Hello,

We sell outdoor gadgets online and want our own folding GPS camera quadcopter for first-time pilots who film gardens and holidays. We expect to sell 100,000 a year at about 99 dollars, so the aircraft with its battery, but without the handset, should leave the factory at no more than 35 dollars.

Folded, with everything fitted, it must go into the 160 x 110 x 95 mm space of our postal carton. Take-off mass has to stay under 250 g, because many of our customers would otherwise need to register it. We want 18 minutes of hover from one charge. The customer changes the battery by hand and charges it from any USB-C phone charger. Since we ship by air, the battery must pass UN 38.3.

The picture should go from level to straight down, on command from the handset. The aircraft should also sense obstacles ahead, behind and on both sides. We'd like to sell that sensing as an extra, which a customer can add or take off without tools.

Most returns in this class are for things broken in the post or on the first afternoon. The packed carton must survive a 1 m drop. With the aircraft open, a 20 N sideways push at any motor, from either direction, must not break anything. It's flown on dry days between 0 and 40 °C.

The maker is a toy moulder with a hand assembly line. Their toolroom accepts at most two slides in a mould, and the line has screwdrivers and soldering irons but no plastic welding.

Please tell us plainly where a target can't be met.

Regards,
Product manager

**Design reasoning**

## What 18 minutes asks of the rotors

I aim for 178 g. The groups add up to more: fuselage 68, battery 46, arms 29, motors 34, blades 9, camera 6 and obstacle head 8 make about 200 g. I use 200 g for the loads, which is 0.49 N per rotor in hover.

Hover power falls as the rotors grow. With 125 mm rotors, the air needs T x √(T / 2ρA) = 0.49 x √(0.49 / (2 x 1.2 x 0.0123)) = 2.0 W each, or 8 W in all. Losses and electronics bring that to about 22 W from the battery. With 90 mm rotors the 8 W becomes 11 W, and the flight gets shorter.

An 1800 mAh cell at 3.7 V holds 6.7 Wh, which is 18 minutes at 22 W, down to empty.

The heaviest handling load is the 20 N push. At a rear motor, 88 mm along the arm, it makes 1.8 N m at the hinge.

## Folding 125 mm rotors into a 160 mm space

| Choice | Taken | Rejected | Why it loses |
|---|---|---|---|
| Arms | front pair 23.5 mm above the rear pair | all in one level | each folded motor cup hits the other arm's hub: their centres come within 13 mm and need 15.8 mm |
| Propellers | hinged blades | rigid propellers | laid lengthwise on the folded arms they reach 221 mm |
| Supply | one cell | two cells in series | needs a step-up charger and balancing on 5 V USB, against the 35 dollars |
| Camera | one tilting axis | three-axis gimbal | two more drives, against the 35 dollars |
| Echo sensing | four emitters, one receiver | four receivers | three more receivers and their circuits |

The front arms fold 112.4° rearward and the rear arms 125.4° forward, rear pair first. Rotor centres are 200 mm apart in front, 192 mm behind and 167 mm fore and aft, so the discs clear each other by 42 mm lengthwise. The high front arms need 31 mm legs, while the rear ones stand on 7.5 mm feet.

Folded, the craft measures 140 mm from nose to battery lip, 96 mm over the blades and 84 mm to the top of the head.

## Hinges that click and carry wires

Each hub turns on a moulded 4 mm post below and a 5.4 mm hollow trunnion above. Plain plastic bearings suit folding by hand and cost nothing extra; their wear is to be tested. Three 0.9 mm motor wires fill a 1.9 mm circle in the trunnion's 3 mm bore, so folding twists them but hardly changes their length.

A 13 N wave washer presses the hub onto a seat of 5.4 mm radius, which resists 70 N mm. A front rotor in hover lifts with 0.55 N x 84.5 mm = 46 N mm. Full throttle, at twice the weight in thrust, gives up to 0.98 N x 88 mm = 86 N mm at a rear arm, less the arm's own weight. The hub may then tilt within its play. Before release it needs a stiffer wave washer, of at least 86 / 5.4 = 16 N, and a test.

A steel leaf clicks into notches at both ends of the swing. Moulded walls are the end stops.

## Torque on each axis

- **Rotors:** the motors give 2.4 mN m per ampere. Hover at 2.1 A takes 5.0 mN m, or 5.6 in front, against 6 rated. Full throttle at 3.8 A takes 9.1 against 11 peak.
- **Arm folds:** the rotor's drag is 9 N mm at full throttle, and the detent holds about 50 N mm, still to be tested.
- **Camera tilt:** 6 g at no more than 12 mm is 0.7 mN m, against the servo's 8.

Full throttle draws 16 A. The 20C cell gives 36 A, and each battery contact's socket is rated for 20 A.

## A camera and a sensor that need few slides

The camera case splits on its tilt axis, and so do the cheeks that carry it. All the bearings then open straight out of their moulds. A sub-micro servo lies inside the case.

The obstacle head plugs into the roof. Two ramped hooks hold it until it's pulled with about 10 N, and its four-pin plug sits off centre so that it fits one way only. A light guide on top gathers echoes from all round onto the one receiver.

## Pieces

| Pieces | Material | Process and what it asks |
|---|---|---|
| Body, top shell, nose panel, bottom cover, hinge plate | ABS | moulded; walls 1.0 to 1.3 mm, drafted, shut-off edges leaning 3° |
| Arms and their covers | ABS | moulded; arm open below, so that its channel needs no slide |
| Camera case, base and caps; head shells, collar and bezel; battery case; button | ABS | moulded; camera bearings and head ports on the splits, slides for the battery tub's ports and lip |
| Blades | PA6 | moulded in two hands |
| Lamp lenses, head window, light guide | PC | moulded in polished tools |
| Camera pane | PC | cut from black film |
| Rear feet | TPE | moulded |
| Detent springs | 301 spring steel | stamped along the grain |
| Blade screws | 23MnB4 steel | headed, thread rolled, hardened |
| Battery contacts | C260 brass | stamped, gold-plated |
| Circuit boards | FR4 | etched and reflowed |

At 100,000 a year moulds pay for themselves, and thread-forming screws save inserts. I buy the motors, servo, cell, thermistor, camera, GPS, video and flow modules, infrared emitters, switch, wave washers, connectors and the other screws.

## Battery and wiring

The cell slides in from the tail in its own case, with a protection board and a USB-C charger inside. It can therefore travel and charge apart from the craft. The lid snaps on, since the line can't weld.

Motor and lamp wires are soldered to the main board. The four plugs on that board have 3, 4, 5 and 6 ways, so none fits the wrong header. The GPS, head and camera leads have service loops.

## Building and mending it

1. Front springs, main board and lamp boards go into the body.
2. Each arm gets its motor, wires and cover. The front pair goes in under the hinge plate.
3. Nose panel and camera follow.
4. With the body on its back, the rear arms go in, then the bottom cover with its modules.
5. Wires are soldered and the top shell is screwed on from below.
6. Blades, head and battery come last.

The battery and head come off by hand. A blade comes off with one hex-socket screw, which needs fresh thread lock afterwards.

## Check against the brief

Three changes named in this text aren't in the model yet: it still has the 13 N wave washers and the 1800 mAh cell, and behind the rear stops the bottom cover's tail has only its present buttresses.

- **Folded space:** met with the present cell, 140 x 96 x 84 mm with the head on against 160 x 110 x 95.
- **Under 250 g:** met at about 200 g, though 22 g over my own aim. A 2.1 Ah cell adds about 35 x 0.3 / 1.8 = 6 g.
- **18 minutes:** missed in use. 1.8 Ah / 6 A gives 18 minutes only to an empty cell; a 15% landing reserve leaves about 15. Before release it needs a larger cell: 6 A x 0.3 h / 0.85 = 2.1 Ah, plus what the cell's own extra weight asks. Battery case, bay, folded size and the front motors' hover torque must then be worked out again.
- **Battery by hand, USB-C:** changing by hand is met, as about 3 N frees the latch, and the battery has a USB-C socket; charging from any phone charger is to be tested.
- **UN 38.3:** to be tested.
- **Level to straight down:** met, 90° of tilt; the handset's command is to be tested.
- **Obstacles on four sides:** emitters face all four; range to be tested.
- **Sensing added without tools:** met, with a plug and two hooks that about 10 N pulls free.
- **1 m carton drop:** to be tested. About 24 N on the head overloads the top shell's rim, and each hook bends with about 2 N, so the packing must bear on the body.
- **20 N at any motor:** missed. I estimate that about 18 N against a rear arm's open stop overloads the bottom cover's tail. Pushed the other way, the arm folds, but a front leg then strikes the open rear arm. That blow and the front arms' open stops must be worked out too, and leg or stop thickened if they fall short. Before release the cover's tail must be thickened behind both rear stops until it bears 20 N with a margin, which has to be worked out and then proved by a push test; it adds a little mass.
- **Dry, 0 to 40 °C:** to be tested; there are no seals.
- **Two slides at most:** met. The battery tub needs two and the main body one.
- **No plastic welding:** met, with screws, snaps and adhesive.
- **35 dollars:** not costed, so not shown; parts, moulding and assembly must be priced before release. The single cell, single receiver, one-axis camera and plain hinges serve it.
- **100,000 a year:** moulding and stamping suit it; line capacity is to be tested.

Two points stay open. The centre of mass lies about 10 mm ahead of the rotors' middle, so the front pair carries 56% of the weight. If the larger cell takes the front motors past 6 mN m, it must sit further back or the motors must grow. The detent leaf is highly stressed, at roughly 760 MPa as it rides over the hub; its temper must be chosen for that and its life proved by repeated folding.

design.py (build123d, millimetres) builds the pieces and their assembly, and ends with product, the parts list, where each made piece names the folder of its shop programs. Its other words: bodies: what moves as one, the first standing still; joins: how the copies of a body hold; joints: a tree, each at 0 in the pose drawn; after: joints that move first; holds_by: the pair that keeps a setting, or hand, or load; stops: copies that meet at the end of a range; cables: drawn only; order: each copy with the way it comes from, and how far; show: about six seconds of the product at work; comes_out: pulls right out; bends: pressed aside as the other moves; limbs: a latch, tab or flap that bends as part of its piece; yearly: how many are made in a year; spec: the ratings, loads, sizes and flows of such a product; drives: what moves each axis; tools: tool points with their payload; balances: it walks, flies, swims or balances. Part 1 of 3:

FILE: design.py
"""Folding GPS camera quadcopter with four outrunners, a tilting nose camera and an obstacle head. The nose points to -y; its left side is +x."""

import functools
import math

from build123d import *


WALL = 1.0  # mouldings
SKIN, DECK_T = 1.1, 1.2  # top shell and nose panel; deck and bumper of the main body
DRAFT = math.tan(math.radians(1))
RIB_DRAFT = math.tan(math.radians(0.7))
SHUT_OFF = math.tan(math.radians(3))  # edges at which the halves of a mould shut on each other
CORNER_R, BEND_R, ROOT_R = 0.5, 0.7, 0.3  # inside mouldings: from floor to wall, from wall to wall, and round the roots of ribs and bosses
GATE_ROOM = 0.45  # depth of a pocket that takes the stub of a neighbour's gate
FAR = 200  # beyond everything
UP = (Align.CENTER, Align.CENTER, Align.MIN)

# Levels of the fuselage
BELLY_Z, WAIST_Z, DECK_Z, SEAM_Z = 8, 19.3, 33.3, 43
DECK_TOP = DECK_Z + DECK_T
CHIN_Y, PANEL_Y, HIP_Y, TAIL_Y = -44, -48, 24, 61.5
PANEL_Z, PANEL_GAP = 50, 0.2  # the level at which the seam behind the nose panel lies at PANEL_Y, and its width
GATE_LUG_X = 26.5  # inside the top shell's front edge, where the stub of its gate touches nothing
DECK_END = 60  # leaves room for the stub of its gate inside the tail

# Plan of the upper fuselage at the seam, left half from the nose back
NOSE_CURVE = [(0, -71), (8, -70.5), (16, -68.8), (22.5, -65.4), (27.4, -59.6), (29.2, -52), (29.5, -44)]
TOP_PLAN = [(29.5, -21), (29, -9), (22, 5), (21.5, 54), (15.5, TAIL_Y)]
RIM_PLAN = [(29.5, -23), (26, -20), (20, -20), (20, HIP_Y + 6)]
WAIST_LEAN = 0.75  # of the seam behind the waist
SEAM = [(-22, SEAM_Z), (-18.5, 45.3), (5, 45.3), (8, DECK_Z), (HIP_Y - WAIST_LEAN, DECK_Z), (HIP_Y, WAIST_Z)]  # y, z: it rises over the folded arm and drops behind the waist
NOSE_SEAM = [(-57.5, SEAM_Z), (-55.3, 41), (-39, 41), (-37, SEAM_Z)]  # y, z: it dips between the lower lamp and the arm
# Back of the fuselage: y, crown z, deck edge x and z, crease x and z, flank x at the foot
SPINE = [(-74, 43.6, 29, 41.6, 32, 38, 33), (-66, 46.8, 28, 44.2, 31.5, 39.5, 32.5), (-58, 49.2, 26, 46.2, 30, 41, 31), (-48, 51.6, 22.5, 49.7, 26, 42, 27),
         (-34, 54.1, 18, 53.2, 22, 43.3, 22.8), (-18, 55.3, 16.3, 54.7, 20.5, 43.6, 21.1), (0, 55.5, 16, 55, 20.1, 43.6, 20.7), (18, 55.2, 15.7, 54.7, 20, 43.7, 20.6),
         (34, 54.3, 15, 53.9, 19.2, 44.3, 19.9), (50, 53.3, 14.3, 53, 18.2, 45.2, 18.9), (64, 53.1, 14, 52.8, 17.4, 45.6, 18.1)]
SPINE_FOOT = 15
# Shoulder over each front hinge: y, inner foot x and z, crest x and z, outer x
SHOULDER = [(-70, 11, 41, 16, 42.8, 25), (-64, 11, 44.3, 19, 48.2, 30), (-57, 11.3, 46.6, 22.3, 52.5, 31.4), (-48, 11.5, 48.6, 23.2, 55.5, 31.4), (-36, 11.5, 50.8, 23, 57, 31.3),
            (-24, 11.8, 51.8, 22.6, 57.5, 31.3), (-14, 12, 52, 22.3, 57.5, 31.2), (-7, 12, 50.8, 21.3, 55.8, 30.2), (-1, 12, 46.5, 18.5, 50.4, 25), (4, 12, 42, 16, 44.5, 19)]
SHOULDER_FOOT = 37
POD = [(9, 45), (13.5, 45), (17.3, 51), (16.8, 66), (9, 66)]  # raised corner of the tail deck
POD_Z = 53.7
# Bulges over the rear hinges
HIP = [(19, 26.5), (31, 37), (34, 45), (31.5, 51), (25, 55.5), (16, 60.6)]
HIP_EAVE, HIP_RIDGE, HIP_PITCH = 25, (20, 30.7), 14
HAUNCH_FOOT, HAUNCH_SPLAY, HAUNCH_PITCH = (20, 34, 30), 9, 50  # the wedge between bulge and flank, which grows toward the tail
CHIN = [(19, CHIN_Y), (19, 0), (16.6, 8), (16.6, HIP_Y)]
WAIST_WALL = 18.8
BELLY = [*CHIN, (20.3, HIP_Y), (20.2, 27.6), *HIP[1:5], (18.2, 59.3), (15.7, 62)]
NOSE_KEEL = [(-73, 38.6), (-65, 35), (-52, DECK_Z)]  # underside of the nose: y, z
JOWL = [(26.5, DECK_Z), (33, DECK_Z + 10)]  # facet under each side of the nose: x, z

# Arms, about their hinge: x along the arm, z from the underside of the motor cup
FRONT = dict(hinge=(24, -28.5, 31), angle=-26, length=84.5, offset=0, ramp=(9.5, 16), ridge=(9.5, 18), screws=(21, 58), fold=112.4, trunnion=17.4)
REAR = dict(hinge=(26, 48, 7.5), angle=34, length=88, offset=5.5, ramp=(26, 33), ridge=(11, 23), screws=(17, 62), fold=-125.4, trunnion=16.2)
ARM_HALF, ARM_SIDE, ARM_TOP, RIDGE_HALF = 4.2, 11.4, 14, 1.8
HUB_R, HUB_Z0, HUB_Z1 = 5.5, 3.8, 11.4
ARM_WALL, HUB_WALL, ROOT_WALL, ROOT_END = 1.3, 1.8, 2.1, 11
CUP_R, CUP_H, CUP_BORE, CUP_FLOOR = 10.3, 10.5, 18.4, 6
PILOT_H, PILOT_PLAY = 0.8, 0.1  # the step in the cup that centres the motor's base
LEG_AT, LEG_TOP, LEG_TIP = 4, (6.4, 9.8), (3.6, 5.4)
FOOT_AT, FOOT_D, FOOT_STEM = 6.8, 4.8, 2.4
COVER_T, COVER_GAP, COVER_SEAT = 1.1, 0.1, 6.6
SOLE_T, SOLE_SCREW = 2.3, (0.4, 6.3)  # the cover under the motor cup, which carries the leg or foot
TRUNNION_D, WIRE_BORE, HUB_ROOM, RUN = 5.4, 3, 5, 0.2  # RUN: play of moulded bearings
TRUNNION_R = 0.2  # at its root, inside the wave washer
BEARING_D, LEAD_IN = 7.7, 0.5  # the collar that each trunnion runs in
WAVE_ID, WAVE_OD, WAVE_H = 6, 9, 0.4
STUB_D, STUB_H, STUB_SEAT = 4, 2.4, 6.4  # the moulded post that each hub turns on
LEAF_L, LEAF_T, LEAF_H, LEAF_Z, LEAF_SPAN, LEAF_SLOT = 17.2, 0.25, 6.6, 4.8, 15.6, 1  # detent spring
LEAF_R, LEAF_ANGLE, LEAF_FLANK = 1.2, 40, 0.4  # its nose: inner radius, slope, straight between the bends
NOTCH_R, NOTCH_DEPTH, PRELOAD = 1.6, 0.35, 0.3  # about 50 N mm, six times the rotor's drag at full throttle
LEAF_BUMP = (2 * LEAF_R + LEAF_T) * (1 - math.cos(math.radians(LEAF_ANGLE))) + LEAF_FLANK * math.sin(math.radians(LEAF_ANGLE))
LEAF_AT = HUB_R - NOTCH_DEPTH - PRELOAD + LEAF_BUMP + LEAF_T / 2
STOP_PEG, STOP_PEG_D = (22.3, 54), 2.2  # ties each rear stop to the main body
FLOOR_SCREW, WIRE_CHANNEL = (18.1, 54.6), (17.1, 40, 3.4)  # closes each rear hinge; x, y and width of the way up for its wires
PLATE_Z, PLATE_T, PLATE_W, PLATE_RIB = 42.8, 1.3, 7.6, 3.6  # front hinge plate
PLATE_SCREW, DOWEL_X, DOWEL_D = (16.6, 10.9), 15.9, 1.4  # y from the hinge

# Motor 1503 and blades
BELL_D, MOTOR_BASE_D, MOTOR_H, MOTOR_PCD, MOTOR_LEADS = 17.8, 15.2, 11, 9, 6.6
STATOR_D, STATOR_H, STATOR_Z, MOTOR_SHAFT, MOTOR_TUBE = 15, 3, 3.6, 2, 6.2
YOKE_T, YOKE_Z = 0.6, 2.4  # wall and lower edge of the bell's steel ring
BLADE_PITCH_R, ROOT_D, ROOT_H, ROOT_SINK = 5, 5.8, 6, 1.6
BLADE_SCREW = dict(head=4, head_h=1.3, shoulder=2.8, grip=ROOT_H - ROOT_SINK + RUN, thread=1.6, pitch=0.35, thread_l=2.4, socket=1.5, socket_h=0.9)
BLADE_SWING = (-132, 134)  # from straight out until it meets the other blade's root
# Blade, from its pivot and the top of its root: x, leading edge y and z, trailing edge y and z, thickness
BLADE = [(1.7, 1.7, -1, -1.7, -1.4, 1.4), (4.5, 3.2, -0.8, -2.9, -2.3, 1.4), (9, 4.7, -0.4, -5.4, -4.1, 1.3), (15, 5.5, 0, -7.8, -5.1, 1.2), (24, 4.9, 0, -9.6, -4.9, 1.1),
         (34, 3.8, -0.1, -10, -3.8, 1), (44, 2.7, -0.2, -9, -2.8, 0.9), (52, 1.6, -0.2, -7.3, -1.7, 0.8), (57.5, 0.8, -0.3, -4.2, -0.9, 0.8)]
# Rotors: arm, side, turning sense from above (1 anticlockwise), direction of the first pivot, swing of each blade
ROTORS = {"front left": (FRONT, 1, -1, 66, (4, 2)), "front right": (FRONT, -1, 1, 116, (-9, 0)), "rear left": (REAR, 1, 1, 124, (-2, 1)), "rear right": (REAR, -1, -1, 60, (2, -6))}

# Camera, about its tilt axis
TILT_AT = (0, -55.3, 16.3)
CAMERA_HALF, CAMERA_R, CAMERA_FACE = 12.7, 9.7, -11.5
FACE_SIZE, FACE_R, FACE_BEVEL, LENS_X = (23.2, 17), 3.8, 0.5, -4.4
PANE_T, PANE_RIM, PANE_GAP, LENS_D = 0.5, 0.7, 0.2, 6.8
PANE_SIZE, PANE_R = [v - 2 * (PANE_RIM + PANE_GAP) for v in FACE_SIZE], FACE_R - PANE_RIM
CHEEK_R, CHEEK_X0, CHEEK_X1, CHEEK_BOSS, CHEEK_SCREW_Z = 8.9, 13.1, 18.8, (12, 1), 5.4
CHEEK_MID = (CHEEK_X0 + CHEEK_X1) / 2
BASE_BACK, BASE_TOP, BASE_SCREW = 11, 16.6, (5, 12.6)
RING_D, RING_BORE, RING_END = 7.6, 5.6, 14.5  # camera trunnions
CHEEK_WAY = (14.65, 17.65, {1: 3, -1: 7.4})  # x from, x to; height on the left for the servo's horn, on the right for the plugs of servo and camera
SERVO = (0.1, 10.3, -10.4, 3.1, 6.2)  # x from, x to, y from, y to, thickness: the 13.5 x 6.2 sub-micro size
CAMERA_SCREWS, CAMERA_PEGS = [(6.5, 5.9), (-7.5, -5.9)], [(6.5, -5.9), (-7.5, 5.9)]  # x, z
PEG_D, PEG_PLAY = 1.3, 0.14
DRUM_WALL, MODULE_SIZE = 1.2, 8

# Obstacle head and its collar
HEAD_Y, HEAD_FRONT, HEAD_BACK = -13.3, -25.1, 0.5
HEAD_WALL = 1.2
HEAD_Z0, HEAD_SPLIT, HEAD_Z1 = 66.5, 74, 80.7
HEAD_UPPER, HEAD_LOWER, HEAD_BLEND = [(10.7, HEAD_SPLIT), (10.6, 78.5), (8.6, HEAD_Z1)], 12.1, 2
COLLAR_Y = -14.5
COLLAR = [(52, 18, 14.4), (60, 16.2, 13.2), (60, 14.3, 11.3), (63.7, 13.8, 10.9), (63.7, 12.2, 9.1), (HEAD_Z0, 12.1, 9)]  # z, radius, half width over the flats
KNOB_D, KNOB_H, KNOB_TOP, KNOB_PIT = 5.8, 3.5, 4, 3.6
KNOB_STEM, RECEIVER_H = 3.8, 4
BAFFLE_D = 8.4  # tube that stands on the board and screens the receiver from the emitters
GRIP_RIBS, GRIP_PITCH = 4, 2.4  # on each flat of the collar
PORT_PAD, PORT_D, PORT_RING = (12.8, 7.3, 70.5, 78), 3.3, 5.2  # pad: x, half length, z from, z to
BEZEL_T, WINDOW_SIZE, WINDOW_Z, SPIGOT = 2.4, (19, 10.7), 74.1, (9, 6.4)
HEAD_SCREWS = [(4.8, HEAD_Y - 4.8), (-4.8, HEAD_Y + 4.8)]
CATCH_X, CATCH_W, CATCH_Z, CATCH_BARB, CATCH_TIP = 5.4, 5, 53.9, 0.6, 51.8  # the collar's two hooks: about 10 N pull the head off
HEAD_PINS, PIN_PITCH, PIN_ROW, PIN_SIZE, PIN_L = 4, 2, -8.4, 0.5, 4  # the head's plug, ahead of its centre so that it goes in one way only
SOCKET_SIZE, SOCKET_TOP = (9, 3, 5.8), 57  # its socket in the top shell
HEAD_BOARD, HEAD_BOARD_Z, EMITTER_TIP, EMITTER_LEADS, HEAD_PILOT = (19, 20.4, 0.8), 68.8, 12.6, 6.2, 8.7

# Lamps, button and vents
LENS_FLANGE, LENS_STEM = 7.8, 5
UPPER_LAMP, UPPER_LAMP_TILT = (23.2, -53.5, 52.4), 18
LOWER_LAMP, LOWER_LAMP_TURN = (23.3, -65, 39.8), 39
STATUS_LAMP = (0, 15, 55.4)
LAMP_BOARD, LAMP_BOARD_AT, LAMP_SCREW_Y, LAMP_WIRES = (8, 15, 0.8), (22, -53.5, 38), 4.9, (2.4, 1.2)
BUTTON_AT, BUTTON_D, BUTTON_TRAVEL, SWITCH_H = (12.6, 53.8), 6.2, 0.25, 2
BUTTON_PLAY, SLEEVE_Z = 0.3, 49.6  # free lift over the switch, and the end of the guide
VENTS, VENT_PITCH, VENT_SIZE, VENT_Y = 7, 2.2, (1, 8), 47.3
VENT_WELL, VENT_Z, VENT_FALL = (16.4, 9.6), 53.1, 3  # the shallow well round the vents: size, floor, slope

# Thread-forming screws: pilot, clearance hole, boss, counterbore
BIG, SMALL = dict(pilot=1.3, hole=2, boss=3.6, sink=3.7), dict(pilot=1.1, hole=1.7, boss=3, sink=3.1)
SOCKET_H = 0.8  # each boss stands in a socket on its tower
# Body screws: x, y, z of the face that the boss stands on
SHELL_SCREW, PANEL_SCREW, CHIN_SCREW, HIP_SCREW = (23.2, -41.8, 48), (9, -58, 41.5), (10.5, -36.5, 28), (20.7, 35.6, WAIST_Z)
SEAT_T = 1.1

# Battery, 3.7 V 1800 mAh
PACK_HALF, PACK_FRONT, PACK_BACK, PACK_Z0, PACK_Z1 = 15.1, -24, 62, 19.5, 33
PACK_NOSE, PACK_KEY, PACK_PLAY = 1, 2, 0.3  # lead-in round its nose; chamfer along its lower edges, which passes the keys of the mouth
PACK_WALL = 1.1  # the tub's upright walls
CELL_SIZE, CELL_Y = (27, 58, 10.5), 25
LATCH_W, LATCH_T, LATCH_ROOT, LATCH_PAD, LATCH_END = 16, 1.5, 50, 38, 69  # about 3 N free it
LATCH_TAB = CELL_Y + CELL_SIZE[1] / 2 + 0.5  # ahead of this it is only a wall thick, and stays clear of the cell when pressed
LATCH_BARB, BARB_W, BARB_H, LIP_W = (55.6, 58.6), 9, 1, 14
HOOKS, HOOK_X, HOOK_W, HOOK_Z = (-16, 57.6), PACK_HALF - PACK_WALL - 0.15, 3.4, 24.5
HOOK_ROOT = HOOK_X - 0.3  # each hook leans outward, since the mould shuts beside it
CONTACT_X, CONTACT_Y, CONTACT_Z, CONTACT_T = 8, PACK_FRONT - 2.2, 25.6, 0.8
PACK_BOARD, PACK_BOARD_Y, PACK_BOARD_Z, RAIL_X = (27, 17, 0.8), PACK_FRONT + 9.8, 22.4, 10
USB_Y, USB_SIZE, BLADE_SOCKET, CHARGE_LAMP_X = -6.1, (8.9, 6.8, 3.2), (4, 6.4, 5), 11.5  # on that board
CELL_HOLE, CELL_HOLE_D, THERMISTOR_PADS = (10.6, 2.4), 1.3, [(-8, 6.6), (-6.4, 6.6)]  # on that board
THERMISTOR_AT = (-7.2, CELL_Y - CELL_SIZE[1] / 2, 26.5)  # on the cell's end, away from the charger

# Boards and modules
BOARD_HALF, BOARD_FRONT, BOARD_BACK, BOARD_Z, BOARD_T = 14.6, -31.5, 58, 37.5, 1
BOARD_TOP = BOARD_Z + BOARD_T
BOARD_SCREWS = [(0, -19), (11.4, 30), (-11.4, 30), (0, 52.3)]
PHASE_X, PHASE_Y, PHASE_PITCH = 11.4, {"front": -9, "rear": 42}, 4
LAMP_PADS = (12.4, -21, 2)  # x, y of the first, pitch
AERIAL_PAD, HEAD_PADS = (-5, 25.5), [(PIN_PITCH * (k - (HEAD_PINS - 1) / 2), PIN_ROW) for k in range(HEAD_PINS)]
PHASE_HOLE, WIRE_HOLE, CONTACT_SLOT, BOARD_R = 1, 0.8, (1.1, 3.4), 1.5
PLUGS = {"gps": (11.2, 9, 6), "head": (11.2, 20, 4), "servo": (-11.2, 9, 3), "video": (-11.2, 20, 5)}  # JST SH: x, y, ways; each fits only its own header
PLUG_PIECES = {"gps": "GPS plug", "head": "Signal plug", "servo": "Servo plug", "video": "Video plug"}
PLUG_H = 6
GPS_AT, GPS_SCREW_X = (0, 30.5, 47), 10.3
VIDEO_AT, VIDEO_SCREWS = (0, -20.5, 12.5), [(7.5, -28.5), (-7.5, -12.5)]
FLOW_AT, FLOW_SCREWS = (0, 10, 12.5), [(0, 3.5), (0, 16.5)]
MODULE_T = 0.8
CABLE_HOLE = (-35, 10, 4.6)  # y, width, length: the plugs pass it


# ---- Forms that the pieces are built from

def inset(points, t):
    """An anticlockwise polygon with every side moved inward by t."""
    moved = []
    for a, b, c in zip(points[-1:] + points[:-1], points, points[1:] + points[:1]):
        (ux, uy), (vx, vy) = [((p[1] - q[1]) / math.dist(p, q), (q[0] - p[0]) / math.dist(p, q)) for p, q in ((a, b), (b, c))]
        k = t / (1 + ux * vx + uy * vy)
        moved.append((b[0] + k * (ux + vx), b[1] + k * (uy + vy)))
    return moved


def twins(*corners):
    """These corners of the +x half of an outline, and their mirror images."""
    return [*corners, *(-1 - k for k in corners)]


def both(half):
    """A whole outline from its +x half."""
    return [*half, *((-x, y) for x, y in half[::-1] if x)]


def polar(r, angle, about=(0, 0)):
    return about[0] + r * math.cos(math.radians(angle)), about[1] + r * math.sin(math.radians(angle))


def outline_wire(points, r=0.0, corners=()):
    """A closed outline through points in space, with a radius at these of its corners."""
    wire = Wire.make_polygon(points)
    if not (r and corners):
        return wire
    face = Face(wire)
    return face.fillet_2d(r, [face.vertices().sort_by_distance(points[k])[0] for k in corners]).outer_wire()


def prism(points, *levels, r=0.0, corners=()):
    """A polygon drawn through levels (z, inset), with a radius at these of its corners."""
    return Solid.make_loft([outline_wire([(x, y, z) for x, y in inset(points, t)], r, corners) for z, t in levels], ruled=True)


def block(x0, x1, y0, y1, z0, z1):
    (x0, x1), (y0, y1), (z0, z1) = sorted((x0, x1)), sorted((y0, y1)), sorted((z0, z1))
    return Solid.make_box(x1 - x0, y1 - y0, z1 - z0, Plane((x0, y0, z0)))


def rib(x0, x1, y0, y1, root, tip, draft=RIB_DRAFT):
    """A block of these sizes at its tip, with draft from its root."""
    (x0, x1), (y0, y1) = sorted((x0, x1)), sorted((y0, y1))
    return prism([(x0, y0), (x1, y0), (x1, y1), (x0, y1)], (root, -draft * abs(tip - root)), (tip, 0))


def rod(root, tip, d, draft=RIB_DRAFT):
    """A boss or core pin between two points, d across at its tip."""
    way = Vector(tip) - Vector(root)
    plane = Plane(root, z_dir=way)
    return Solid.make_cone(d / 2 + draft * way.length, d / 2, way.length, plane) if draft else Solid.make_cylinder(d / 2, way.length, plane)


def post(x, y, root, tip, d, draft=RIB_DRAFT):
    return rod((x, y, root), (x, y, tip), d, draft)


def on_level(edges, z):
    """Those of the edges that lie in one level."""
    return [e for e in edges if all(abs((e @ u).Z - z) < 0.001 for u in (0, 0.5, 1))]


def rounded_room(room, where, r=CORNER_R):
    """A room that is to be cut from a moulding, with a radius on those of its sharp outer edges whose middles pass the test where."""
    room, sides = room.solid(), {}
    for face in room.faces():
        for edge in face.edges():
            sides.setdefault(edge, []).append((face.normal_at(edge @ 0.5), edge % 0.5))
    sharp = lambda a, b: a[0].get_angle(b[0]) > 40 and a[0].cross(b[0]).dot(a[1]) > 0
    return room.fillet(r, [e for e, faces in sides.items() if len(faces) == 2 and sharp(*faces) and where(e @ 0.5)])


def rooted(floor, *solids, way=1, r=ROOT_R):
    """Ribs and bosses that stand on a level floor (1) or hang from it (-1), each with a radius round its root."""
    land = block(-FAR, FAR, -FAR, FAR, floor, floor - way * FAR)
    joined = [solid.fuse(land) for solid in solids]
    return [s.fillet(r, [e for e in on_level(s.edges(), floor) if e.length < FAR]).cut(land) for s in joined]


def across(profile, x0=-FAR, x1=FAR):
    """A side profile (y, z) drawn across."""
    return Solid.extrude(Face(Wire.make_polygon([(x0, y, z) for y, z in profile])), (x1 - x0, 0, 0))


def along(profile, y0=-FAR, y1=FAR):
    """A front profile (x, z) drawn lengthwise."""
    return Solid.extrude(Face(Wire.make_polygon([(x, y0, z) for x, z in profile])), (0, y1 - y0, 0))


def pair(*shapes):
    """These shapes on both sides."""
    return [*shapes, *(s.mirror(Plane.YZ) for s in shapes)]


def smooth(points, t):
    """A flowing line's points moved to their left by t."""
    line = Edge.make_spline([Vector(*p) for p in points], parameters=list(range(len(points))))
    ways = [line.tangent_at(Vector(*p)) for p in points]
    return [(x - t * w.Y, y + t * w.X) for (x, y), w in zip(points, ways)]


def plan(rest, *levels):
    """The nose's curve and the straight sides behind it, drawn through levels (z, inset)."""
    wires, curve = [], [*((-x, y) for x, y in NOSE_CURVE[:0:-1]), *NOSE_CURVE]
    for z, t in levels:
        sides = inset(both([(NOSE_CURVE[-1][0], CHIN_Y - 1), NOSE_CURVE[-1], *rest]), t)[1:-1]
        nose = Edge.make_spline([Vector(x, y, z) for x, y in (sides[-1], *smooth(curve, t)[1:-1], sides[0])], tangents=[(0, -1, 0), (0, 1, 0)])
        wires.append(Wire([nose, *(Edge.make_line((*a, z), (*b, z)) for a, b in zip(sides, sides[1:]))]))
    return Solid.make_loft(wires, ruled=True)


@functools.cache
def spine(t=0.0):
    """The crowned back from nose to tail, t under the surface."""
    wires = []
    for y, crown, xe, ze, xc, zc, xf in SPINE:
        p = [Vector(x, y, z) for x, z in inset(both([(xf, SPINE_FOOT), (xc, zc), (xe, ze), (0, crown)]), t)]
        wires.append(Wire([Edge.make_three_point_arc(*p[2:5]), *(Edge.make_line(p[i], p[(i + 1) % 7]) for i in (4, 5, 6, 0, 1))]))
    return Solid.make_loft(wires)


@functools.cache
def shoulder(t=0.0):
    wires = []
    for k, (y, xi, zi, xc, zc, xo) in enumerate(SHOULDER):
        before, after = SHOULDER[max(k - 1, 0)], SHOULDER[min(k + 1, len(SHOULDER) - 1)]
        deep = t * math.hypot(1, (after[4] - before[4]) / (after[0] - before[0]))
        w, h = xo - xc, zc - SHOULDER_FOOT
        line = [(xo, SHOULDER_FOOT), (xo - 0.1 * w, zc - 0.58 * h), (xo - 0.3 * w, zc - 0.27 * h), (xo - 0.62 * w, zc - 0.07 * h), (xc, zc),
                (0.72 * xc + 0.28 * xi, 0.86 * zc + 0.14 * zi), (0.38 * xc + 0.62 * xi, 0.46 * zc + 0.54 * zi), (xi, zi)]
        p = [Vector(x, y, z) for x, z in smooth(line, deep)]
        low = [Vector(q.X, y, SHOULDER_FOOT - 2 + t) for q in (p[-1], p[0])]
        wires.append(Wire([Edge.make_spline(p, parameters=list(range(len(p)))), Edge.make_line(p[-1], low[0]), Edge.make_line(*low), Edge.make_line(low[1], p[0])]))
    return Solid.make_loft(wires)


def hips(t=0.0):
    """The two angular bulges over the rear hinges, each with a haunch against the flank, hollowed to stop the folded front motor."""
    lean, (x, z), fall = 2 * DRAFT, HIP_RIDGE, math.tan(math.radians(HIP_PITCH))
    eave = lean * (HIP_EAVE - WAIST_Z)
    walls = prism(both(HIP), (WAIST_Z - 2, t - 2 * lean), (HIP_EAVE - t / 4, t + eave), (HIP_EAVE + 12 - t / 4, t + eave + 5.25))
    haunch = block(-12, 4, -4, 40, -8, -t).rotate(Axis.Y, HAUNCH_PITCH).moved(Location(HAUNCH_FOOT, (0, 0, -HAUNCH_SPLAY)))
    nest = post(*polar(FRONT["length"], FRONT["angle"] + FRONT["fold"], FRONT["hinge"]), SEAM_Z, FRONT["hinge"][2] - 0.4 - t, 2 * (CUP_R + 0.1 + t))
    return walls & along(both([(40, 0), (40, z - t - fall * (40 - x)), (0, z - t + fall * x)])).fuse(*pair(haunch.cut(nest)))


@functools.cache
def canopy(t=0.0, r=0.0):
    """The upper fuselage as one solid, t under its surface, with a radius along the edges of its deck."""
    back = rounded_room(spine(t), lambda p: SPINE[0][0] + 1 < p.Y < SPINE[-1][0] - 1 and p.Z > SEAM_Z + 5, r) if r else spine(t)
    pod = prism(POD, (SEAM_Z, t - DRAFT * (POD_Z - SEAM_Z)), (POD_Z - t, t))
    outline = plan(TOP_PLAN, (SEAM_Z - 30, t - 30 * DRAFT), (SEAM_Z + 20, t + 20 * DRAFT))
    return (back.fuse(*pair(shoulder(t), pod)) & outline).fuse(hips(t))


def under_canopy(lift=0.0):
    """All that lies under the rim of the top shell and the nose panel."""
    return across([(-FAR, 0), (FAR, 0), (FAR, WAIST_Z + lift), *((y, z + lift) for y, z in (NOSE_SEAM + SEAM)[::-1]), (-FAR, SEAM_Z + lift)])


def beside_seam(way):
    """All that lies behind (1) or ahead of (-1) the seam between the nose panel and the top shell; it leans, since both moulds shut on it"""
    seam = [(PANEL_Y + way * PANEL_GAP / 2 + SHUT_OFF * (z - PANEL_Z), z) for z in (0, FAR)]
    return across([*seam, (way * FAR, FAR), (way * FAR, 0)])


def bumper(t=0.0):
    """The main body above its deck."""
    walls = plan(RIM_PLAN, (DECK_Z - 2, t + 2 * DRAFT * (SEAM_Z - DECK_Z + 2)), (SEAM_Z + 5, t - 2 * DRAFT * 5))
    jowls = along(inset(both([(JOWL[0][0] - 6.5, DECK_Z - 10), JOWL[1], (JOWL[1][0], FAR)]), t))
    return walls & jowls & across([*((y, z + t * (1.1 if z > DECK_Z else 1)) for y, z in NOSE_KEEL), (FAR, DECK_Z + t), (FAR, FAR), (NOSE_KEEL[0][0], FAR)])


def belly(t=0.0, r=0.0):
    """The bottom cover, with a chamfer round its floor and a radius in its square corners."""
    lean, knee = 2 * DRAFT, BELLY_Z + 2 + t / 3
    return prism(both(BELLY), (BELLY_Z + t, t * 0.6 + 1.4), (knee, t + lean * (WAIST_Z - knee)), (WAIST_Z + t, t - lean * t), r=r, corners=twins(0, len(CHIN)))


def tunnel(t=0.0):
    """The battery tunnel behind the waist."""
    x = CHIN[-1][0] - t
    return along(both([(x, WAIST_Z - t), (x - RIB_DRAFT * (DECK_TOP - WAIST_Z), DECK_TOP - t * DECK_T / WALL)]), HIP_Y - 2 * t, DECK_END + t)


def tower(x, y, root, seat, screw=BIG, socket=SOCKET_H):
    """A hollow tower from which a sunk screw reaches up into a boss: the tower, and what is cut from it."""
    body = post(x, y, root, seat + socket, screw["sink"] + 2 * WALL)
    bores = [post(x, y, root - 2, seat - SEAT_T, screw["sink"]), post(x, y, root, seat + 1, screw["hole"], 0)]
    return body, bores + ([post(x, y, seat + socket + 1, seat, screw["boss"] + RUN, 0.1)] if socket else [])


def tower_steel(x, y, seat, screw=BIG):
    """What lies outside a tower's wall, seen from the screw's head."""
    return post(x, y, seat - 25, seat - SEAT_T / 2, screw["sink"] + WALL)


def boss(x, y, root, tip, screw=BIG, depth=5.5):
    """A screw boss with its pilot hole and lead-in: the boss, and what is cut from it."""
    way = math.copysign(1, root - tip)
    lead_in = post(x, y, tip - 0.1 * way, tip + 0.3 * way, screw["pilot"] - 0.1, 0.8)
    return post(x, y, root, tip, screw["boss"]), [post(x, y, tip, tip + way * depth, screw["pilot"], 0), lead_in]


def hinge_seat(arm, root):
    """The stub of a hinge, the ring that its hub lies on and the two slotted posts of its detent spring, standing at root: the solids, and what is cut from them."""
    x, y, z = arm["hinge"]
    back, top, floor, seat = x - LEAF_AT - LEAF_T / 2, z + LEAF_Z + LEAF_H - 0.6, z + LEAF_Z, z + HUB_Z0
    posts = [rib(back - 1.5, back + LEAF_SLOT + 0.9, y + s * LEAF_SPAN / 2, y + s * (LEAF_L / 2 + 1.2), root, top) for s in (1, -1)]
    slot = rib(back, back + LEAF_SLOT, y - LEAF_L / 2 - 0.15, y + LEAF_L / 2 + 0.15, top + 1, floor, 0.009)
    ring = post(x, y, root, seat, 2 * HUB_R - 0.1).cut(post(x, y, seat + 1, root - 1, STUB_SEAT + 2.2))
    stub = [post(x, y, root, seat, STUB_SEAT), post(x, y, seat, seat + STUB_H - LEAD_IN, STUB_D, 0), post(x, y, seat + STUB_H - LEAD_IN, seat + STUB_H, STUB_D - 2 * LEAD_IN, 1)]
    return [*posts, *stub], ring, [slot, post(x, y, seat + STUB_H + 1, root + 0.6, 1.4)]


def hinge_bearing(arm, x, y, under):
    """The long upper bearing of a hinge, tapered like its trunnion, from the level under: its collar, and its bore with a lead-in."""
    top = under + arm["trunnion"] - HUB_Z1 - WAVE_H - 0.3
    bore = [post(x, y, under - 0.1, top + 0.3, TRUNNION_D + RUN), post(x, y, under - 0.1, under + 0.4, TRUNNION_D + RUN, 1)]
    return post(x, y, under + 0.5, top, BEARING_D), bore


def wall(a, b, thick, root, tip):
    """A rib between two points of the plan."""
    return rib(0, math.dist(a, b), -thick / 2, thick / 2, root, tip).moved(Location((*a, 0), (0, 0, math.degrees(math.atan2(b[1] - a[1], b[0] - a[0])))))


def hub_notches(arm):
    """The detent's notches for the open and the folded arm, and the lead-in under each."""
    spots = [polar(HUB_R - NOTCH_DEPTH + NOTCH_R, 180 - arm["angle"] - fold) for fold in (0, arm["fold"])]
    return [post(x, y, HUB_Z1 + 1, HUB_Z0 - 1, 2 * NOTCH_R - 0.1) for x, y in spots], [post(x, y, HUB_Z0 - 0.1, HUB_Z0 + 0.9, 2 * NOTCH_R - 0.06, 0.55) for x, y in spots]


def sole_screws(arm):
    return [(arm["length"] + SOLE_SCREW[0], arm["offset"] + s * SOLE_SCREW[1]) for s in (1, -1)]


def arm_form(arm, t=0.0, cup_top=CUP_H, r=0.0):
    """Hub, beam and motor cup of an arm, t under its surface and open below, with a radius along the beam's back."""
    length, offset, (r0, r1) = arm["length"], arm["offset"], arm["ridge"]
    foot = -1 - t

    def section(x, y, side, top):
        half = lambda z: ARM_HALF - DRAFT * z
        outline = both([(half(-1), -1), (half(side), side), (RIDGE_HALF, top)])
        return outline_wire([(x, y + u, foot if z < 0.5 else z) for u, z in inset(outline, t)], r, twins(1, 2))

    low = (ARM_SIDE - 0.3, ARM_SIDE - 0.1)
    crank = [(0, 0, *low), (9, offset, *low)] if offset else [(0, 0, *low)]
    stations = [*crank, (r0, offset, *low), (r1, offset, ARM_SIDE, ARM_TOP), (length - 13.5 - t / 2, offset, ARM_SIDE, ARM_TOP),
                (length - 10.4 - t / 2, offset, CUP_H - 0.6, CUP_H - 0.3), (length - 6, offset, CUP_H - 0.6, CUP_H - 0.3)]
    beam = Solid.make_loft([section(*s) for s in stations], ruled=True)
    hub = post(0, 0, foot, HUB_Z1 - t, 2 * (HUB_R - t * HUB_WALL / ARM_WALL))
    cup = post(length, offset, foot, cup_top, 2 * (CUP_R - t - RIB_DRAFT * cup_top))
    return beam, hub, cup


def under_arm(arm, lift=0.0):
    """All that lies under an arm: its root is raised over the hinge's ledge."""
    a, b = arm["ramp"]
    return along([(-FAR, -FAR), (FAR, -FAR), (FAR, lift), (b + lift / 4, lift), (a + lift / 4, HUB_Z0 + lift), (-FAR, HUB_Z0 + lift)])


def leg_form(t=0.0, top=0.0, tip=-FRONT["hinge"][2]):
    wires = []
    for z in (top, tip):
        k = z / -FRONT["hinge"][2]
        size = [a + (b - a) * k - 2 * t for a, b in zip(LEG_TOP, LEG_TIP)]
        wires.append(rounded_wire(*size, min(size) * 0.3).moved(Location((FRONT["length"] + LEG_AT, 0, z))))
    return Solid.make_loft(wires, ruled=True)


def rounded_wire(w, h, r):
    face = Face.make_rect(w, h)
    return face.fillet_2d(r, face.vertices()).outer_wire()


def blade_line(row, face):
    """The upper (1), middle (0) or lower (-1) line of a cambered blade section, from its leading to its trailing edge."""
    x, y0, z0, y1, z1, thick = row
    spots, camber = [(0, 0.55), (0.15, 0.9), (0.35, 1), (0.65, 0.85), (1, 0.55)], 0.2 * (y0 - y1) * min(x / 15, 1)
    points = [Vector(x, y0 + (y1 - y0) * u, ROOT_H + z0 + (z1 - z0) * u + camber * u * (1 - u) + face * max(thick * f, 0.65) / 2) for u, f in spots]
    return Edge.make_spline(points, parameters=[u for u, _ in spots])


def aerofoil(row):
    top, bottom = blade_line(row, 1), blade_line(row, -1)
    return Wire([top, Edge.make_line(top @ 1, bottom @ 1), bottom, Edge.make_line(bottom @ 0, top @ 0)])


def collar_form(t=0.0):
    """The stepped collar under the head: round, with a flat on each side."""
    tiers = []
    for k in (0, 2, 4):
        wires = []
        for z, r, flat in COLLAR[k:k + 2]:
            z, r, flat = z - t - (0.5 if k and z == COLLAR[k][0] else 0), r - t, flat - t
            y = math.sqrt(r * r - flat * flat)
            p = [Vector(u, COLLAR_Y + v, z) for u, v in ((flat, y), (0, r), (-flat, y), (-flat, -y), (0, -r), (flat, -y))]
            wires.append(Wire([Edge.make_three_point_arc(*p[:3]), Edge.make_line(p[2], p[3]), Edge.make_three_point_arc(*p[3:]), Edge.make_line(p[5], p[0])]))
        tiers.append(Solid.make_loft(wires, ruled=True))
    return tiers[0].fuse(*tiers[1:])


def camera_front_form(t=0.0):
    """The camera's box ahead of its tilt axis, bevelled round its face."""
    w, h = (v + 2 * FACE_BEVEL for v in FACE_SIZE)
    rows = [(t, 2 * CAMERA_HALF, 2 * CAMERA_R, 1.5), (CAMERA_FACE + max((PANE_T + WALL) * t / WALL, FACE_BEVEL), w, h, FACE_R + FACE_BEVEL)]
    rows += [] if t else [(CAMERA_FACE, *FACE_SIZE, FACE_R)]
    return Solid.make_loft([Plane.XZ.offset(-y) * rounded_wire(a - 2 * t, b - 2 * t, r - t) for y, a, b, r in rows], ruled=True)


def camera_back_form(t=0.0):
    """The drum behind the tilt axis."""
    x, r = CAMERA_HALF - t, CAMERA_R - t
    drum = rod((-FAR, 0, 0), (FAR, 0, 0), 2 * r, 0) & prism(both([(x + 12 * DRAFT, -12), (x - 12 * DRAFT, 12)]), (-20, 0), (20, 0))
    drum = drum.fillet(1.5 - t, [e for e in drum.edges() if e.geom_type != GeomType.LINE])
    return drum & block(-FAR, FAR, -t, FAR, -FAR, FAR)


def cheek_outline(way):
    """The left cheek as seen from the side: round ahead of the tilt axis (-1), and running on to the chin behind it (1)."""
    disc = rod((0, 0, 0), (30, 0, 0), 2 * CHEEK_R, 0)
    return disc.fuse(across([(2, -8.1), (BASE_BACK, -7.6), (BASE_BACK, 7.6), (2, 8.1)], 0, 30)) if way > 0 else disc


def cheek_form(way):
    """Half of the left cheek, ahead of the tilt axis (-1) or behind it (1)."""
    lean = 12 * RIB_DRAFT
    slab = lambda x1: prism([(CHEEK_X0, 0), (x1, 0), (x1 - lean, 12 * way), (CHEEK_X0 - way * lean, 12 * way)][::way], (-20, 0), (20, 0))
    return (cheek_outline(way) & slab(CHEEK_X1)).fuse(rod((0, 0, 0), (30, 0, 0), CHEEK_BOSS[0], 0) & slab(CHEEK_X1 + CHEEK_BOSS[1]))


def endwise(x0, x1, z0, z1, root, tip, draft=RIB_DRAFT):
    """A rib or pocket that is drawn along y, of these sizes at its tip."""
    return rib(x0, x1, -z0, -z1, root, tip, draft).rotate(Axis.X, -90)


def head_ends(t, way):
    """The head's length, with draft above (1) or below (-1) its split."""
    return rib(-30, 30, HEAD_FRONT + t + 9 * RIB_DRAFT, HEAD_BACK - t - 9 * RIB_DRAFT, HEAD_SPLIT - way * t, HEAD_SPLIT + 9 * way)


def head_upper_form(t=0.0):
    x, half, _, top = PORT_PAD
    face = Face(Wire.make_polygon([(u, -FAR, z) for u, z in inset(both([(HEAD_UPPER[0][0] + 0.05, HEAD_SPLIT - 3), *HEAD_UPPER[1:]]), t)]))
    roof = Solid.extrude(face.fillet_2d(HEAD_BLEND - t, [v for v in face.vertices() if v.Z > HEAD_SPLIT]), (0, 2 * FAR, 0)) & head_ends(t, 1)
    x = x - t * (x - HEAD_LOWER + HEAD_WALL) / HEAD_WALL
    pads = prism([(-x, HEAD_Y - half + t), (x, HEAD_Y - half + t), (x, HEAD_Y + half - t), (-x, HEAD_Y + half - t)], (HEAD_SPLIT - t, 0), (top - 1 - t, 0.1), (top - t, 0.9))
    return roof.fuse(pads)


def head_lower_form(t=0.0):
    face = Face(Wire.make_polygon([(x, -FAR, z) for x, z in inset(both([(HEAD_LOWER - 0.15, HEAD_Z0), (HEAD_LOWER + 0.1, HEAD_SPLIT + 5)]), t)]))
    face = face.fillet_2d(4 - t, [v for v in face.vertices() if v.Z < HEAD_SPLIT])
    return Solid.extrude(face, (0, 2 * FAR, 0)) & head_ends(t, -1)


def pack_form(t=0.0, lead_in=True):
    """The battery's tub, t under its surface: chamfered along its lower edges, and round its nose as a lead-in."""
    rim, thick, nose = PACK_Z1 - WALL, t * PACK_WALL / WALL, PACK_FRONT + 0.45 * t
    half = lambda z: PACK_HALF - RIB_DRAFT * (rim - z) + t - thick
    section = both([(half(PACK_Z0) - PACK_KEY, PACK_Z0), (half(PACK_Z0 + PACK_KEY), PACK_Z0 + PACK_KEY), (half(rim + 5), rim + 5)])
    stations = [(nose - 0.2, t + PACK_NOSE + 0.2), (nose + PACK_NOSE, t), (PACK_BACK + 1, t)] if lead_in else [(PACK_FRONT, t), (PACK_BACK, t)]
    body = Solid.make_loft([Wire.make_polygon([(x, y, z) for x, z in inset(section, u)]) for y, u in stations], ruled=True)
    return body & rib(-30, 30, PACK_FRONT + thick + 20 * RIB_DRAFT, PACK_BACK - thick - 20 * RIB_DRAFT, rim + t, rim - 20)


# ---- Places

def upper_lamp(side):
    x, y, z = UPPER_LAMP
    return Location((side * x, y, z), (UPPER_LAMP_TILT, 0, 0))


def lower_lamp(side):
    x, y, z = LOWER_LAMP
    return Location((side * x, y, z), (0, 0, side * LOWER_LAMP_TURN)) * Location((0, 0, 0), (91, 0, 0))


def arm_place(arm, side):
    x, y, z = arm["hinge"]
    return Location((side * x, y, z), (0, 0, side * arm["angle"]))


def on_arm(arm, side, x, y, z):
    """A point of an arm in the product."""
    return tuple((arm_place(arm, side) * Location((side * x, y, z))).position)


def rotor_at(name, z):
    arm, side = ROTORS[name][:2]
    return on_arm(arm, side, arm["length"], arm["offset"], z)


def blade_place(name, k):
    return Location(rotor_at(name, CUP_FLOOR + MOTOR_H), (0, 0, ROTORS[name][3] + 180 * k)) * Location((BLADE_PITCH_R, 0, 0), (0, 0, ROTORS[name][4][k]))


# ---- Fuselage

def lamp_seat(t=0.0, grow=0.0):
    """The room over the sloping seat of the left upper lamp, t under it."""
    x, y, z = UPPER_LAMP
    return post(x, y, z + 8, z - 8, LENS_FLANGE + 0.4 + 2 * grow) & block(-9, 9, -9, 9, -t, 12).moved(upper_lamp(1))


def lamp_cradle(d, z0, z1, lean=SHUT_OFF):
    """A half round about the left lower lamp that runs up to the seam, so that the mould needs no slide."""
    r, top = d / 2, 6
    p = [Vector(x, y, z0) for x, y in ((-r, 0), (0, -r), (r, 0), (r + top * lean, top), (-r - top * lean, top))]
    outline = Wire([Edge.make_three_point_arc(*p[:3]), *(Edge.make_line(p[i], p[(i + 1) % 5]) for i in (2, 3, 4))])
    return Solid.extrude(Face(outline), (0, 0, z1 - z0)).moved(lower_lamp(1))


def lamp_relief():
    """Room in the nose panel's rim for the flange of the left lower lamp."""
    return post(0, 0, -0.05, 3, LENS_FLANGE + 0.3, 0).moved(lower_lamp(1))


def battery_mouth():
    """Flared toward the tail; its sides lean, since the mould shuts on them."""
    half = PACK_HALF + PACK_PLAY
    section = both([(half + 1, WAIST_Z - 1), (half, DECK_Z)])
    stations = [(TAIL_Y - 4, 0), (TAIL_Y - 0.3, 0), (TAIL_Y + 1.7, -2)]
    return Solid.make_loft([Wire.make_polygon([(x, y, z) for x, z in inset(section, t)]) for y, t in stations], ruled=True)


def socket_well(root, tip, grow):
    """About the head's socket, grow outside it."""
    w, l = (v / 2 + grow for v in SOCKET_SIZE[:2])
    return rib(-w, w, HEAD_Y + PIN_ROW - l, HEAD_Y + PIN_ROW + l, root, tip)


def vent_well(root, tip, grow=0.0):
    w, l = (v / 2 + grow for v in VENT_WELL)
    return rib(-w, w, -l, l, root, tip, 0.3).moved(Location((0, VENT_Y, VENT_Z), (-VENT_FALL, 0, 0)))


@functools.cache
def canopy_shell():
    room = rounded_room(canopy(SKIN, CORNER_R), lambda p: p.Y > TAIL_Y - 3.5 and p.Z > DECK_Z)  # the tail
    room = rounded_room(room, lambda p: abs(p.X) > WAIST_WALL and p.Y > HIP_Y and WAIST_Z < p.Z < DECK_Z)  # the bulges
    return canopy().cut(under_canopy()).cut(room)


def make_top_shell():
    bosses = [boss(s * SHELL_SCREW[0], SHELL_SCREW[1], 55.7, SHELL_SCREW[2], depth=6.2) for s in (1, -1)]
    bosses += [boss(s * HIP_SCREW[0], HIP_SCREW[1], 29.7, WAIST_Z + WALL, depth=7.5) for s in (1, -1)]
    bosses += [boss(s * GPS_SCREW_X, GPS_AT[1], 53.8, GPS_AT[2] + MODULE_T, SMALL, 5) for s in (1, -1)]
    crown, floor = 54.6, SOCKET_TOP - SOCKET_SIZE[2]
    with BuildPart() as shell:
        add([canopy_shell(), rib(GATE_LUG_X, FAR, PANEL_Y - 2, PANEL_Y + 0.7, crown, NOSE_SEAM[1][1], SHUT_OFF) & canopy(SKIN / 2)])
        add(beside_seam(1), mode=Mode.INTERSECT)
        add(battery_mouth(), mode=Mode.SUBTRACT)
        add([b for b, _ in bosses])
        add([h for _, holes in bosses for h in holes], mode=Mode.SUBTRACT)
        add([socket_well(crown, SOCKET_TOP, 1.1), socket_well(crown, floor - WALL, 1.1)])  # holds the head's socket
        add([socket_well(SOCKET_TOP + 1, floor, 0.03), block(-3.7, 3.7, *(HEAD_Y + PIN_ROW + s * SOCKET_SIZE[1] / 2 for s in (1, -1)), floor - 2, floor + 1)], mode=Mode.SUBTRACT)
        add(pair(rib(CATCH_X - 0.5, CATCH_X + 1.5, HEAD_Y - CATCH_W / 2 - 1, HEAD_Y + CATCH_W / 2 + 1, crown, CATCH_Z)))  # lands for the collar's hooks
        with BuildSketch(Plane.XY.offset(STATUS_LAMP[2])):
            with Locations(STATUS_LAMP[:2]):
                Circle(LENS_FLANGE / 2 + 0.5)
        extrude(amount=-0.8)
        add(post(*BUTTON_AT, POD_Z, SLEEVE_Z, BUTTON_D + 2.3).fuse(rib(BUTTON_AT[0], 20, BUTTON_AT[1] - 3.4, BUTTON_AT[1] + 3.4, POD_Z, SLEEVE_Z)) & canopy(SKIN / 2))
        add(vent_well(-0.1, -1.2, 0.8))
        add(vent_well(2, 0), mode=Mode.SUBTRACT)
        with BuildSketch(Plane.XY.offset(60)):
            with Locations((0, VENT_Y)), GridLocations(VENT_PITCH, 0, VENTS, 1):
                Rectangle(*VENT_SIZE)
            with Locations(*both([(CATCH_X - 1.18, HEAD_Y)])):
                Rectangle(2.4, CATCH_W + 0.3)
            with Locations(STATUS_LAMP[:2]):
                Circle((LENS_STEM + RUN) / 2)
        extrude(amount=-9, mode=Mode.SUBTRACT)
        add([post(*BUTTON_AT, SLEEVE_Z - 1, POD_Z + 1, BUTTON_D + 0.25), post(*BUTTON_AT, POD_Z + 0.2, POD_Z - 0.4, BUTTON_D + 0.2, 1.2)], mode=Mode.SUBTRACT)
    return shell.part

def make_nose_panel():
    bosses = [boss(s * PANEL_SCREW[0], PANEL_SCREW[1], 48.2, PANEL_SCREW[2], depth=5.6) for s in (1, -1)]
    x, y, z = UPPER_LAMP
    with BuildPart() as panel:
        add(canopy_shell())
        add(beside_seam(-1), mode=Mode.INTERSECT)
        add(pair(post(x, y, z - 8, z + 8, LENS_FLANGE + 1.3) & block(-9, 9, -9, 9, -1.7, 0).moved(upper_lamp(1))))
        add(pair(post(x, y, z + 8, z - 8, LENS_FLANGE + 2) & block(-9, 9, 0, 9, -1.7, 4).moved(upper_lamp(1)) & canopy(SKIN / 2)))
        add(pair(lamp_seat(), post(x, y, z - 5, z + 5, LENS_STEM + 0.7, 0), lamp_relief()), mode=Mode.SUBTRACT)
        add([b for b, _ in bosses])
        add([h for _, holes in bosses for h in holes], mode=Mode.SUBTRACT)
    return panel.part


def front_pocket(floor=DECK_TOP):
    """The gap in the left wall that the front arm swings in; its front edge is the arm's open stop."""
    face = -ARM_HALF + DRAFT * HUB_Z0
    corners = [on_arm(FRONT, 1, x, face, 0)[:2] for x in (1, 14)] + [(36, -17), (23, -17), (17.5, -22.5)]
    return prism(corners, *((z, SHUT_OFF * (FRONT["hinge"][2] + HUB_Z0 - z)) for z in (floor, SEAM_Z + 4)))


def chin():
    """The main body under its deck."""
    return prism(both(CHIN), (WAIST_Z, 0), (DECK_Z + 0.5, -RIB_DRAFT * (DECK_Z - WAIST_Z)))


def battery_bay():
    """The room in the chin and the tunnel; the chin's walls thicken toward the deck, as one half of the mould forms both their faces."""
    outline = both([*CHIN[:-1], (CHIN[-1][0], TAIL_Y + 3)])
    room = prism(outline, *((z, WALL + RIB_DRAFT * (z - WAIST_Z)) for z in (WAIST_Z - 1, DECK_Z)), r=BEND_R, corners=twins(0))
    return room.fillet(CORNER_R, on_level(room.edges(), DECK_Z))


def deck_room():
    """The room inside the bumper."""
    room = bumper(DECK_T)
    return room.fillet(DECK_T / 2, room.faces().filter_by(lambda f: f.normal_at().Z < -0.9).edges())


def behind_waist(floor=WAIST_Z):
    lean = WAIST_LEAN / (DECK_Z - WAIST_Z)
    return across([(HIP_Y - lean * (floor - WAIST_Z), floor), (FAR, floor), (FAR, SEAM_Z), (HIP_Y - lean * (SEAM_Z - WAIST_Z), SEAM_Z)])


def tail_corner(floor=WAIST_Z - 1):
    """Room for the left rear corner of the top shell."""
    return prism([(14.2, TAIL_Y - 3.1), (40, TAIL_Y - 3.1), (40, 90), (14.2, 90)], *((z, SHUT_OFF * (WAIST_Z - z)) for z in (floor, SEAM_Z)))


def peg_notch():
    """The notch in the floor of the left bulge that takes the peg of the rear stop."""
    (x, y), d = STOP_PEG, STOP_PEG_D + RUN
    return post(x, y, WAIST_Z - 1, WAIST_Z + 2, d, 0).fuse(block(0, 3, -d / 2 + 0.2, d / 2 - 0.2, WAIST_Z - 1, WAIST_Z + 2).moved(Location((x, y, 0), (0, 0, 60))))


def plate_screws():
    return [(s * PLATE_SCREW[0], FRONT["hinge"][1] + way * PLATE_SCREW[1]) for s in (1, -1) for way in (1, -1)]


def plate_seat():
    """A web between the bosses of the hinge plate, just inboard of the left wall of the chin, with the plate's dowel."""
    hy, root, (x, y) = FRONT["hinge"][1], DECK_Z + 0.5, PLATE_SCREW
    return [rib(DOWEL_X - 0.5, DOWEL_X + 0.7, hy - y, hy + y, root, PLATE_Z), post(DOWEL_X, hy, root, PLATE_Z, 1.8), rib(x, CHIN[0][0] + 0.3, hy + y - 1.4, hy + y + 0.9, root, PLATE_Z - 1),
            post(DOWEL_X, hy, PLATE_Z, PLATE_Z + PLATE_T, DOWEL_D, 0), post(DOWEL_X, hy, PLATE_Z + PLATE_T, PLATE_Z + PLATE_T + 0.4, DOWEL_D - 0.6, 0.75)]


def rear_bearing():
    """The left rear hinge's collar with its gussets, the two ribs that keep its wires from the top shell, and its bore."""
    (x, y, _), (_, way, width), side, root = REAR["hinge"], WIRE_CHANNEL, CHIN[-1][0] - 0.5, WAIST_Z + 0.5
    collar, bore = hinge_bearing(REAR, x, y, WAIST_Z)
    gussets = [wall((x, y + s * 2.6), (side, y + s * 3.6), 1.1, root, WAIST_Z + 3.7) for s in (1, -1)]
    gussets.append(wall(polar(3, 250, (x, y)), (HIP_SCREW[0] + 2.3, HIP_SCREW[1] + 2.3), 1.1, root, WAIST_Z + 3))
    channel = [rib(side, side + 1.45, way + s * width / 2, way + s * (width / 2 + 0.8), root, DECK_TOP - 0.5) for s in (1, -1)]
    return [collar, *gussets], channel, bore


def body_towers(screw, root):
    x, y, z = screw
    return [tower(s * x, y, root, z) for s in (1, -1)]


def make_main_body():
    seats, ring, seat_holes = hinge_seat(FRONT, DECK_TOP - 0.5)
    (collar, *gussets), channel, bore = rear_bearing()
    lamp_x, lamp_y, lamp_z = LAMP_BOARD_AT
    bosses = [boss(x, y, DECK_Z + 0.5, BOARD_Z, SMALL, 5) for x, y in BOARD_SCREWS] + [boss(x, y, DECK_Z + 0.5, PLATE_Z, SMALL, 6) for x, y in plate_screws()]
    bosses += [boss(s * lamp_x, lamp_y + LAMP_SCREW_Y, DECK_Z + 0.5, lamp_z, SMALL, 3.8) for s in (1, -1)] + body_towers(SHELL_SCREW, DECK_Z + 0.5)
    hanging, on_keel = [boss(s * CHIN_SCREW[0], CHIN_SCREW[1], DECK_Z + 0.5, CHIN_SCREW[2], depth=5.4) for s in (1, -1)], body_towers(PANEL_SCREW, 34.7)
    screw_x, screw_z = BASE_SCREW[0], TILT_AT[2] + BASE_SCREW[1]
    pad_y = TILT_AT[1] + BASE_BACK
    web, *dowel = plate_seat()
    ribs = [rib(3, 12.5, PACK_FRONT - 0.15, PACK_FRONT - 1.35, DECK_Z + 0.5, 23),  # the battery's stop, beside the gate in its nose
            rib(PACK_HALF + PACK_PLAY, PACK_HALF + PACK_PLAY + 1.1, PACK_FRONT, -4, DECK_Z + 0.5, 28.5),  # guides its nose onto the contacts
            rib(CONTACT_X - 0.6, CONTACT_X + 0.6, CONTACT_Y - 6, CONTACT_Y - 2.3, DECK_Z + 0.5, 24),  # takes its push off the contact's solder
            rib(screw_x - 1.7, screw_x + 1.7, CHIN_Y + 0.5, CHIN_Y + 5.6, DECK_Z + 0.5, screw_z - 1.8)]  # for the camera base's screw
    with BuildPart() as body:
        add(bumper() & under_canopy())
        add(block(-WAIST_WALL, WAIST_WALL, SEAM[2][0], HIP_Y, DECK_Z, DECK_TOP))
        add([deck_room(), block(-FAR, FAR, HIP_Y, FAR, 0, FAR)], mode=Mode.SUBTRACT)
        add(pair(front_pocket()), mode=Mode.SUBTRACT)
        add(chin())
        fillet(on_level(body.edges(Select.NEW), DECK_Z), ROOT_R)
        add(tunnel())
        # floors of the rear bulges, which carry the upper bearings of the rear hinges, and the walls that close the waist
        add(prism(both([(20.3, HIP_Y - 2), *BELLY[5:-2], (16, 60.6)]), (WAIST_Z, SKIN + 0.2), (WAIST_Z + WALL, SKIN + 0.2)) & block(-FAR, FAR, HIP_Y, FAR, 0, FAR))
        add(rooted(WAIST_Z + WALL, tunnel() & block(-FAR, FAR, HIP_Y + 0.7, FLOOR_SCREW[1] - 2, 0, DECK_Z), r=CORNER_R))
        add(behind_waist() & along(both([(WAIST_WALL + 0.2, WAIST_Z), (WAIST_WALL, DECK_TOP)])) & across([(0, WAIST_Z), (HIP_Y + 1.1, WAIST_Z), (HIP_Y + 0.3, DECK_TOP), (0, DECK_TOP)]))
        add([battery_bay(), *pair(tail_corner(), peg_notch())], mode=Mode.SUBTRACT)
        add(pair(*rooted(DECK_TOP, web), *dowel, *rooted(WAIST_Z + WALL, collar), *gussets, *channel, ring & bumper(0.3)))
        add(pair(*seats, lamp_cradle(LENS_FLANGE + 0.6, -0.95, 0, DRAFT) & under_canopy(), rib(lamp_x - 2.5, lamp_x + 1.5, lamp_y - 4, lamp_y - 3, 34.6, lamp_z)))
        add([*rooted(DECK_TOP, *(b for b, _ in bosses)), *(b for b, _ in on_keel)])
        add(rooted(DECK_Z, *pair(*ribs), *(b for b, _ in hanging), way=-1))
        add(rooted(DECK_TOP, post(*BUTTON_AT, DECK_Z + 0.5, BOARD_Z, 2)))  # under the switch
        add(prism(both([(BARB_W - 1, LATCH_BARB[1] + 0.4), (BARB_W - 1, DECK_END)]), (DECK_TOP, 0), (DECK_TOP + 2, 2 * DRAFT)))  # stiffens the bar that the latch catches
        add(rooted(DECK_Z, block(-9, 9, pad_y, CHIN_Y + 0.5, 24, DECK_Z + 0.5), way=-1))  # the camera base's seat
        add([h for _, holes in bosses + hanging + on_keel for h in holes], mode=Mode.SUBTRACT)
        add(pair(*seat_holes, *bore, rod((screw_x, pad_y, screw_z), (screw_x, pad_y + 4.9, screw_z), BIG["pilot"], 0), lamp_cradle(LENS_STEM + RUN, -1.8, 1),
                 rib(CONTACT_X - 0.55, CONTACT_X + 0.55, CONTACT_Y - 2.1, CONTACT_Y + 9.2, 22, DECK_TOP + 1)), mode=Mode.SUBTRACT)
        with BuildSketch(Plane.XY.offset(DECK_Z - 0.5)):
            with Locations((0, CABLE_HOLE[0])):
                RectangleRounded(*CABLE_HOLE[1:], 1.5)
            with Locations((0, sum(LATCH_BARB) / 2)):
                Rectangle(BARB_W + 0.6, LATCH_BARB[1] - LATCH_BARB[0] + 0.8)
            with Locations((0, 13)), GridLocations(11, 13, 2, 4):  # windows that lighten the deck
                RectangleRounded(6, 9, 1.5)
        extrude(amount=2, mode=Mode.SUBTRACT)
        add(pair(post(*FLOOR_SCREW, WAIST_Z - 1, WAIST_Z + 2, SMALL["hole"], 0)), mode=Mode.SUBTRACT)
        with Locations(*((s * HIP_SCREW[0], HIP_SCREW[1], WAIST_Z + WALL) for s in (1, -1))):
            Hole(BIG["hole"] / 2, 2)
    return body.part


def rear_slot(floor=REAR["hinge"][2] + HUB_Z0 - 0.4):
    """The gap in the left bulge that the rear arm swings in; its rear edge is the arm's open stop."""
    half, offset = ARM_HALF - DRAFT * HUB_Z0, REAR["offset"]
    corners = [(25, 28), (42, 28), (42, 62), on_arm(REAR, 1, 9, offset + half, 0)[:2], on_arm(REAR, 1, 0, half, 0)[:2], (25, 41)]
    return prism(corners, *((z, SHUT_OFF * (REAR["hinge"][2] + HUB_Z0 - z)) for z in (floor, WAIST_Z + 1)))


def cover_towers():
    root = BELLY_Z + 0.5
    return [t for s in (1, -1) for t in (tower(s * CHIN_SCREW[0], CHIN_SCREW[1], root, CHIN_SCREW[2]), tower(s * HIP_SCREW[0], HIP_SCREW[1], root, HIP_SCREW[2], socket=0))]


def lead_notch(floor=13.8):
    """Where the camera's leads pass from the right cheek into the belly."""
    return rib(-CHEEK_MID - 1.5, -CHEEK_MID + 1.5, CHIN_Y - 2, CHIN_Y + 2, WAIST_Z + 1, floor, SHUT_OFF)
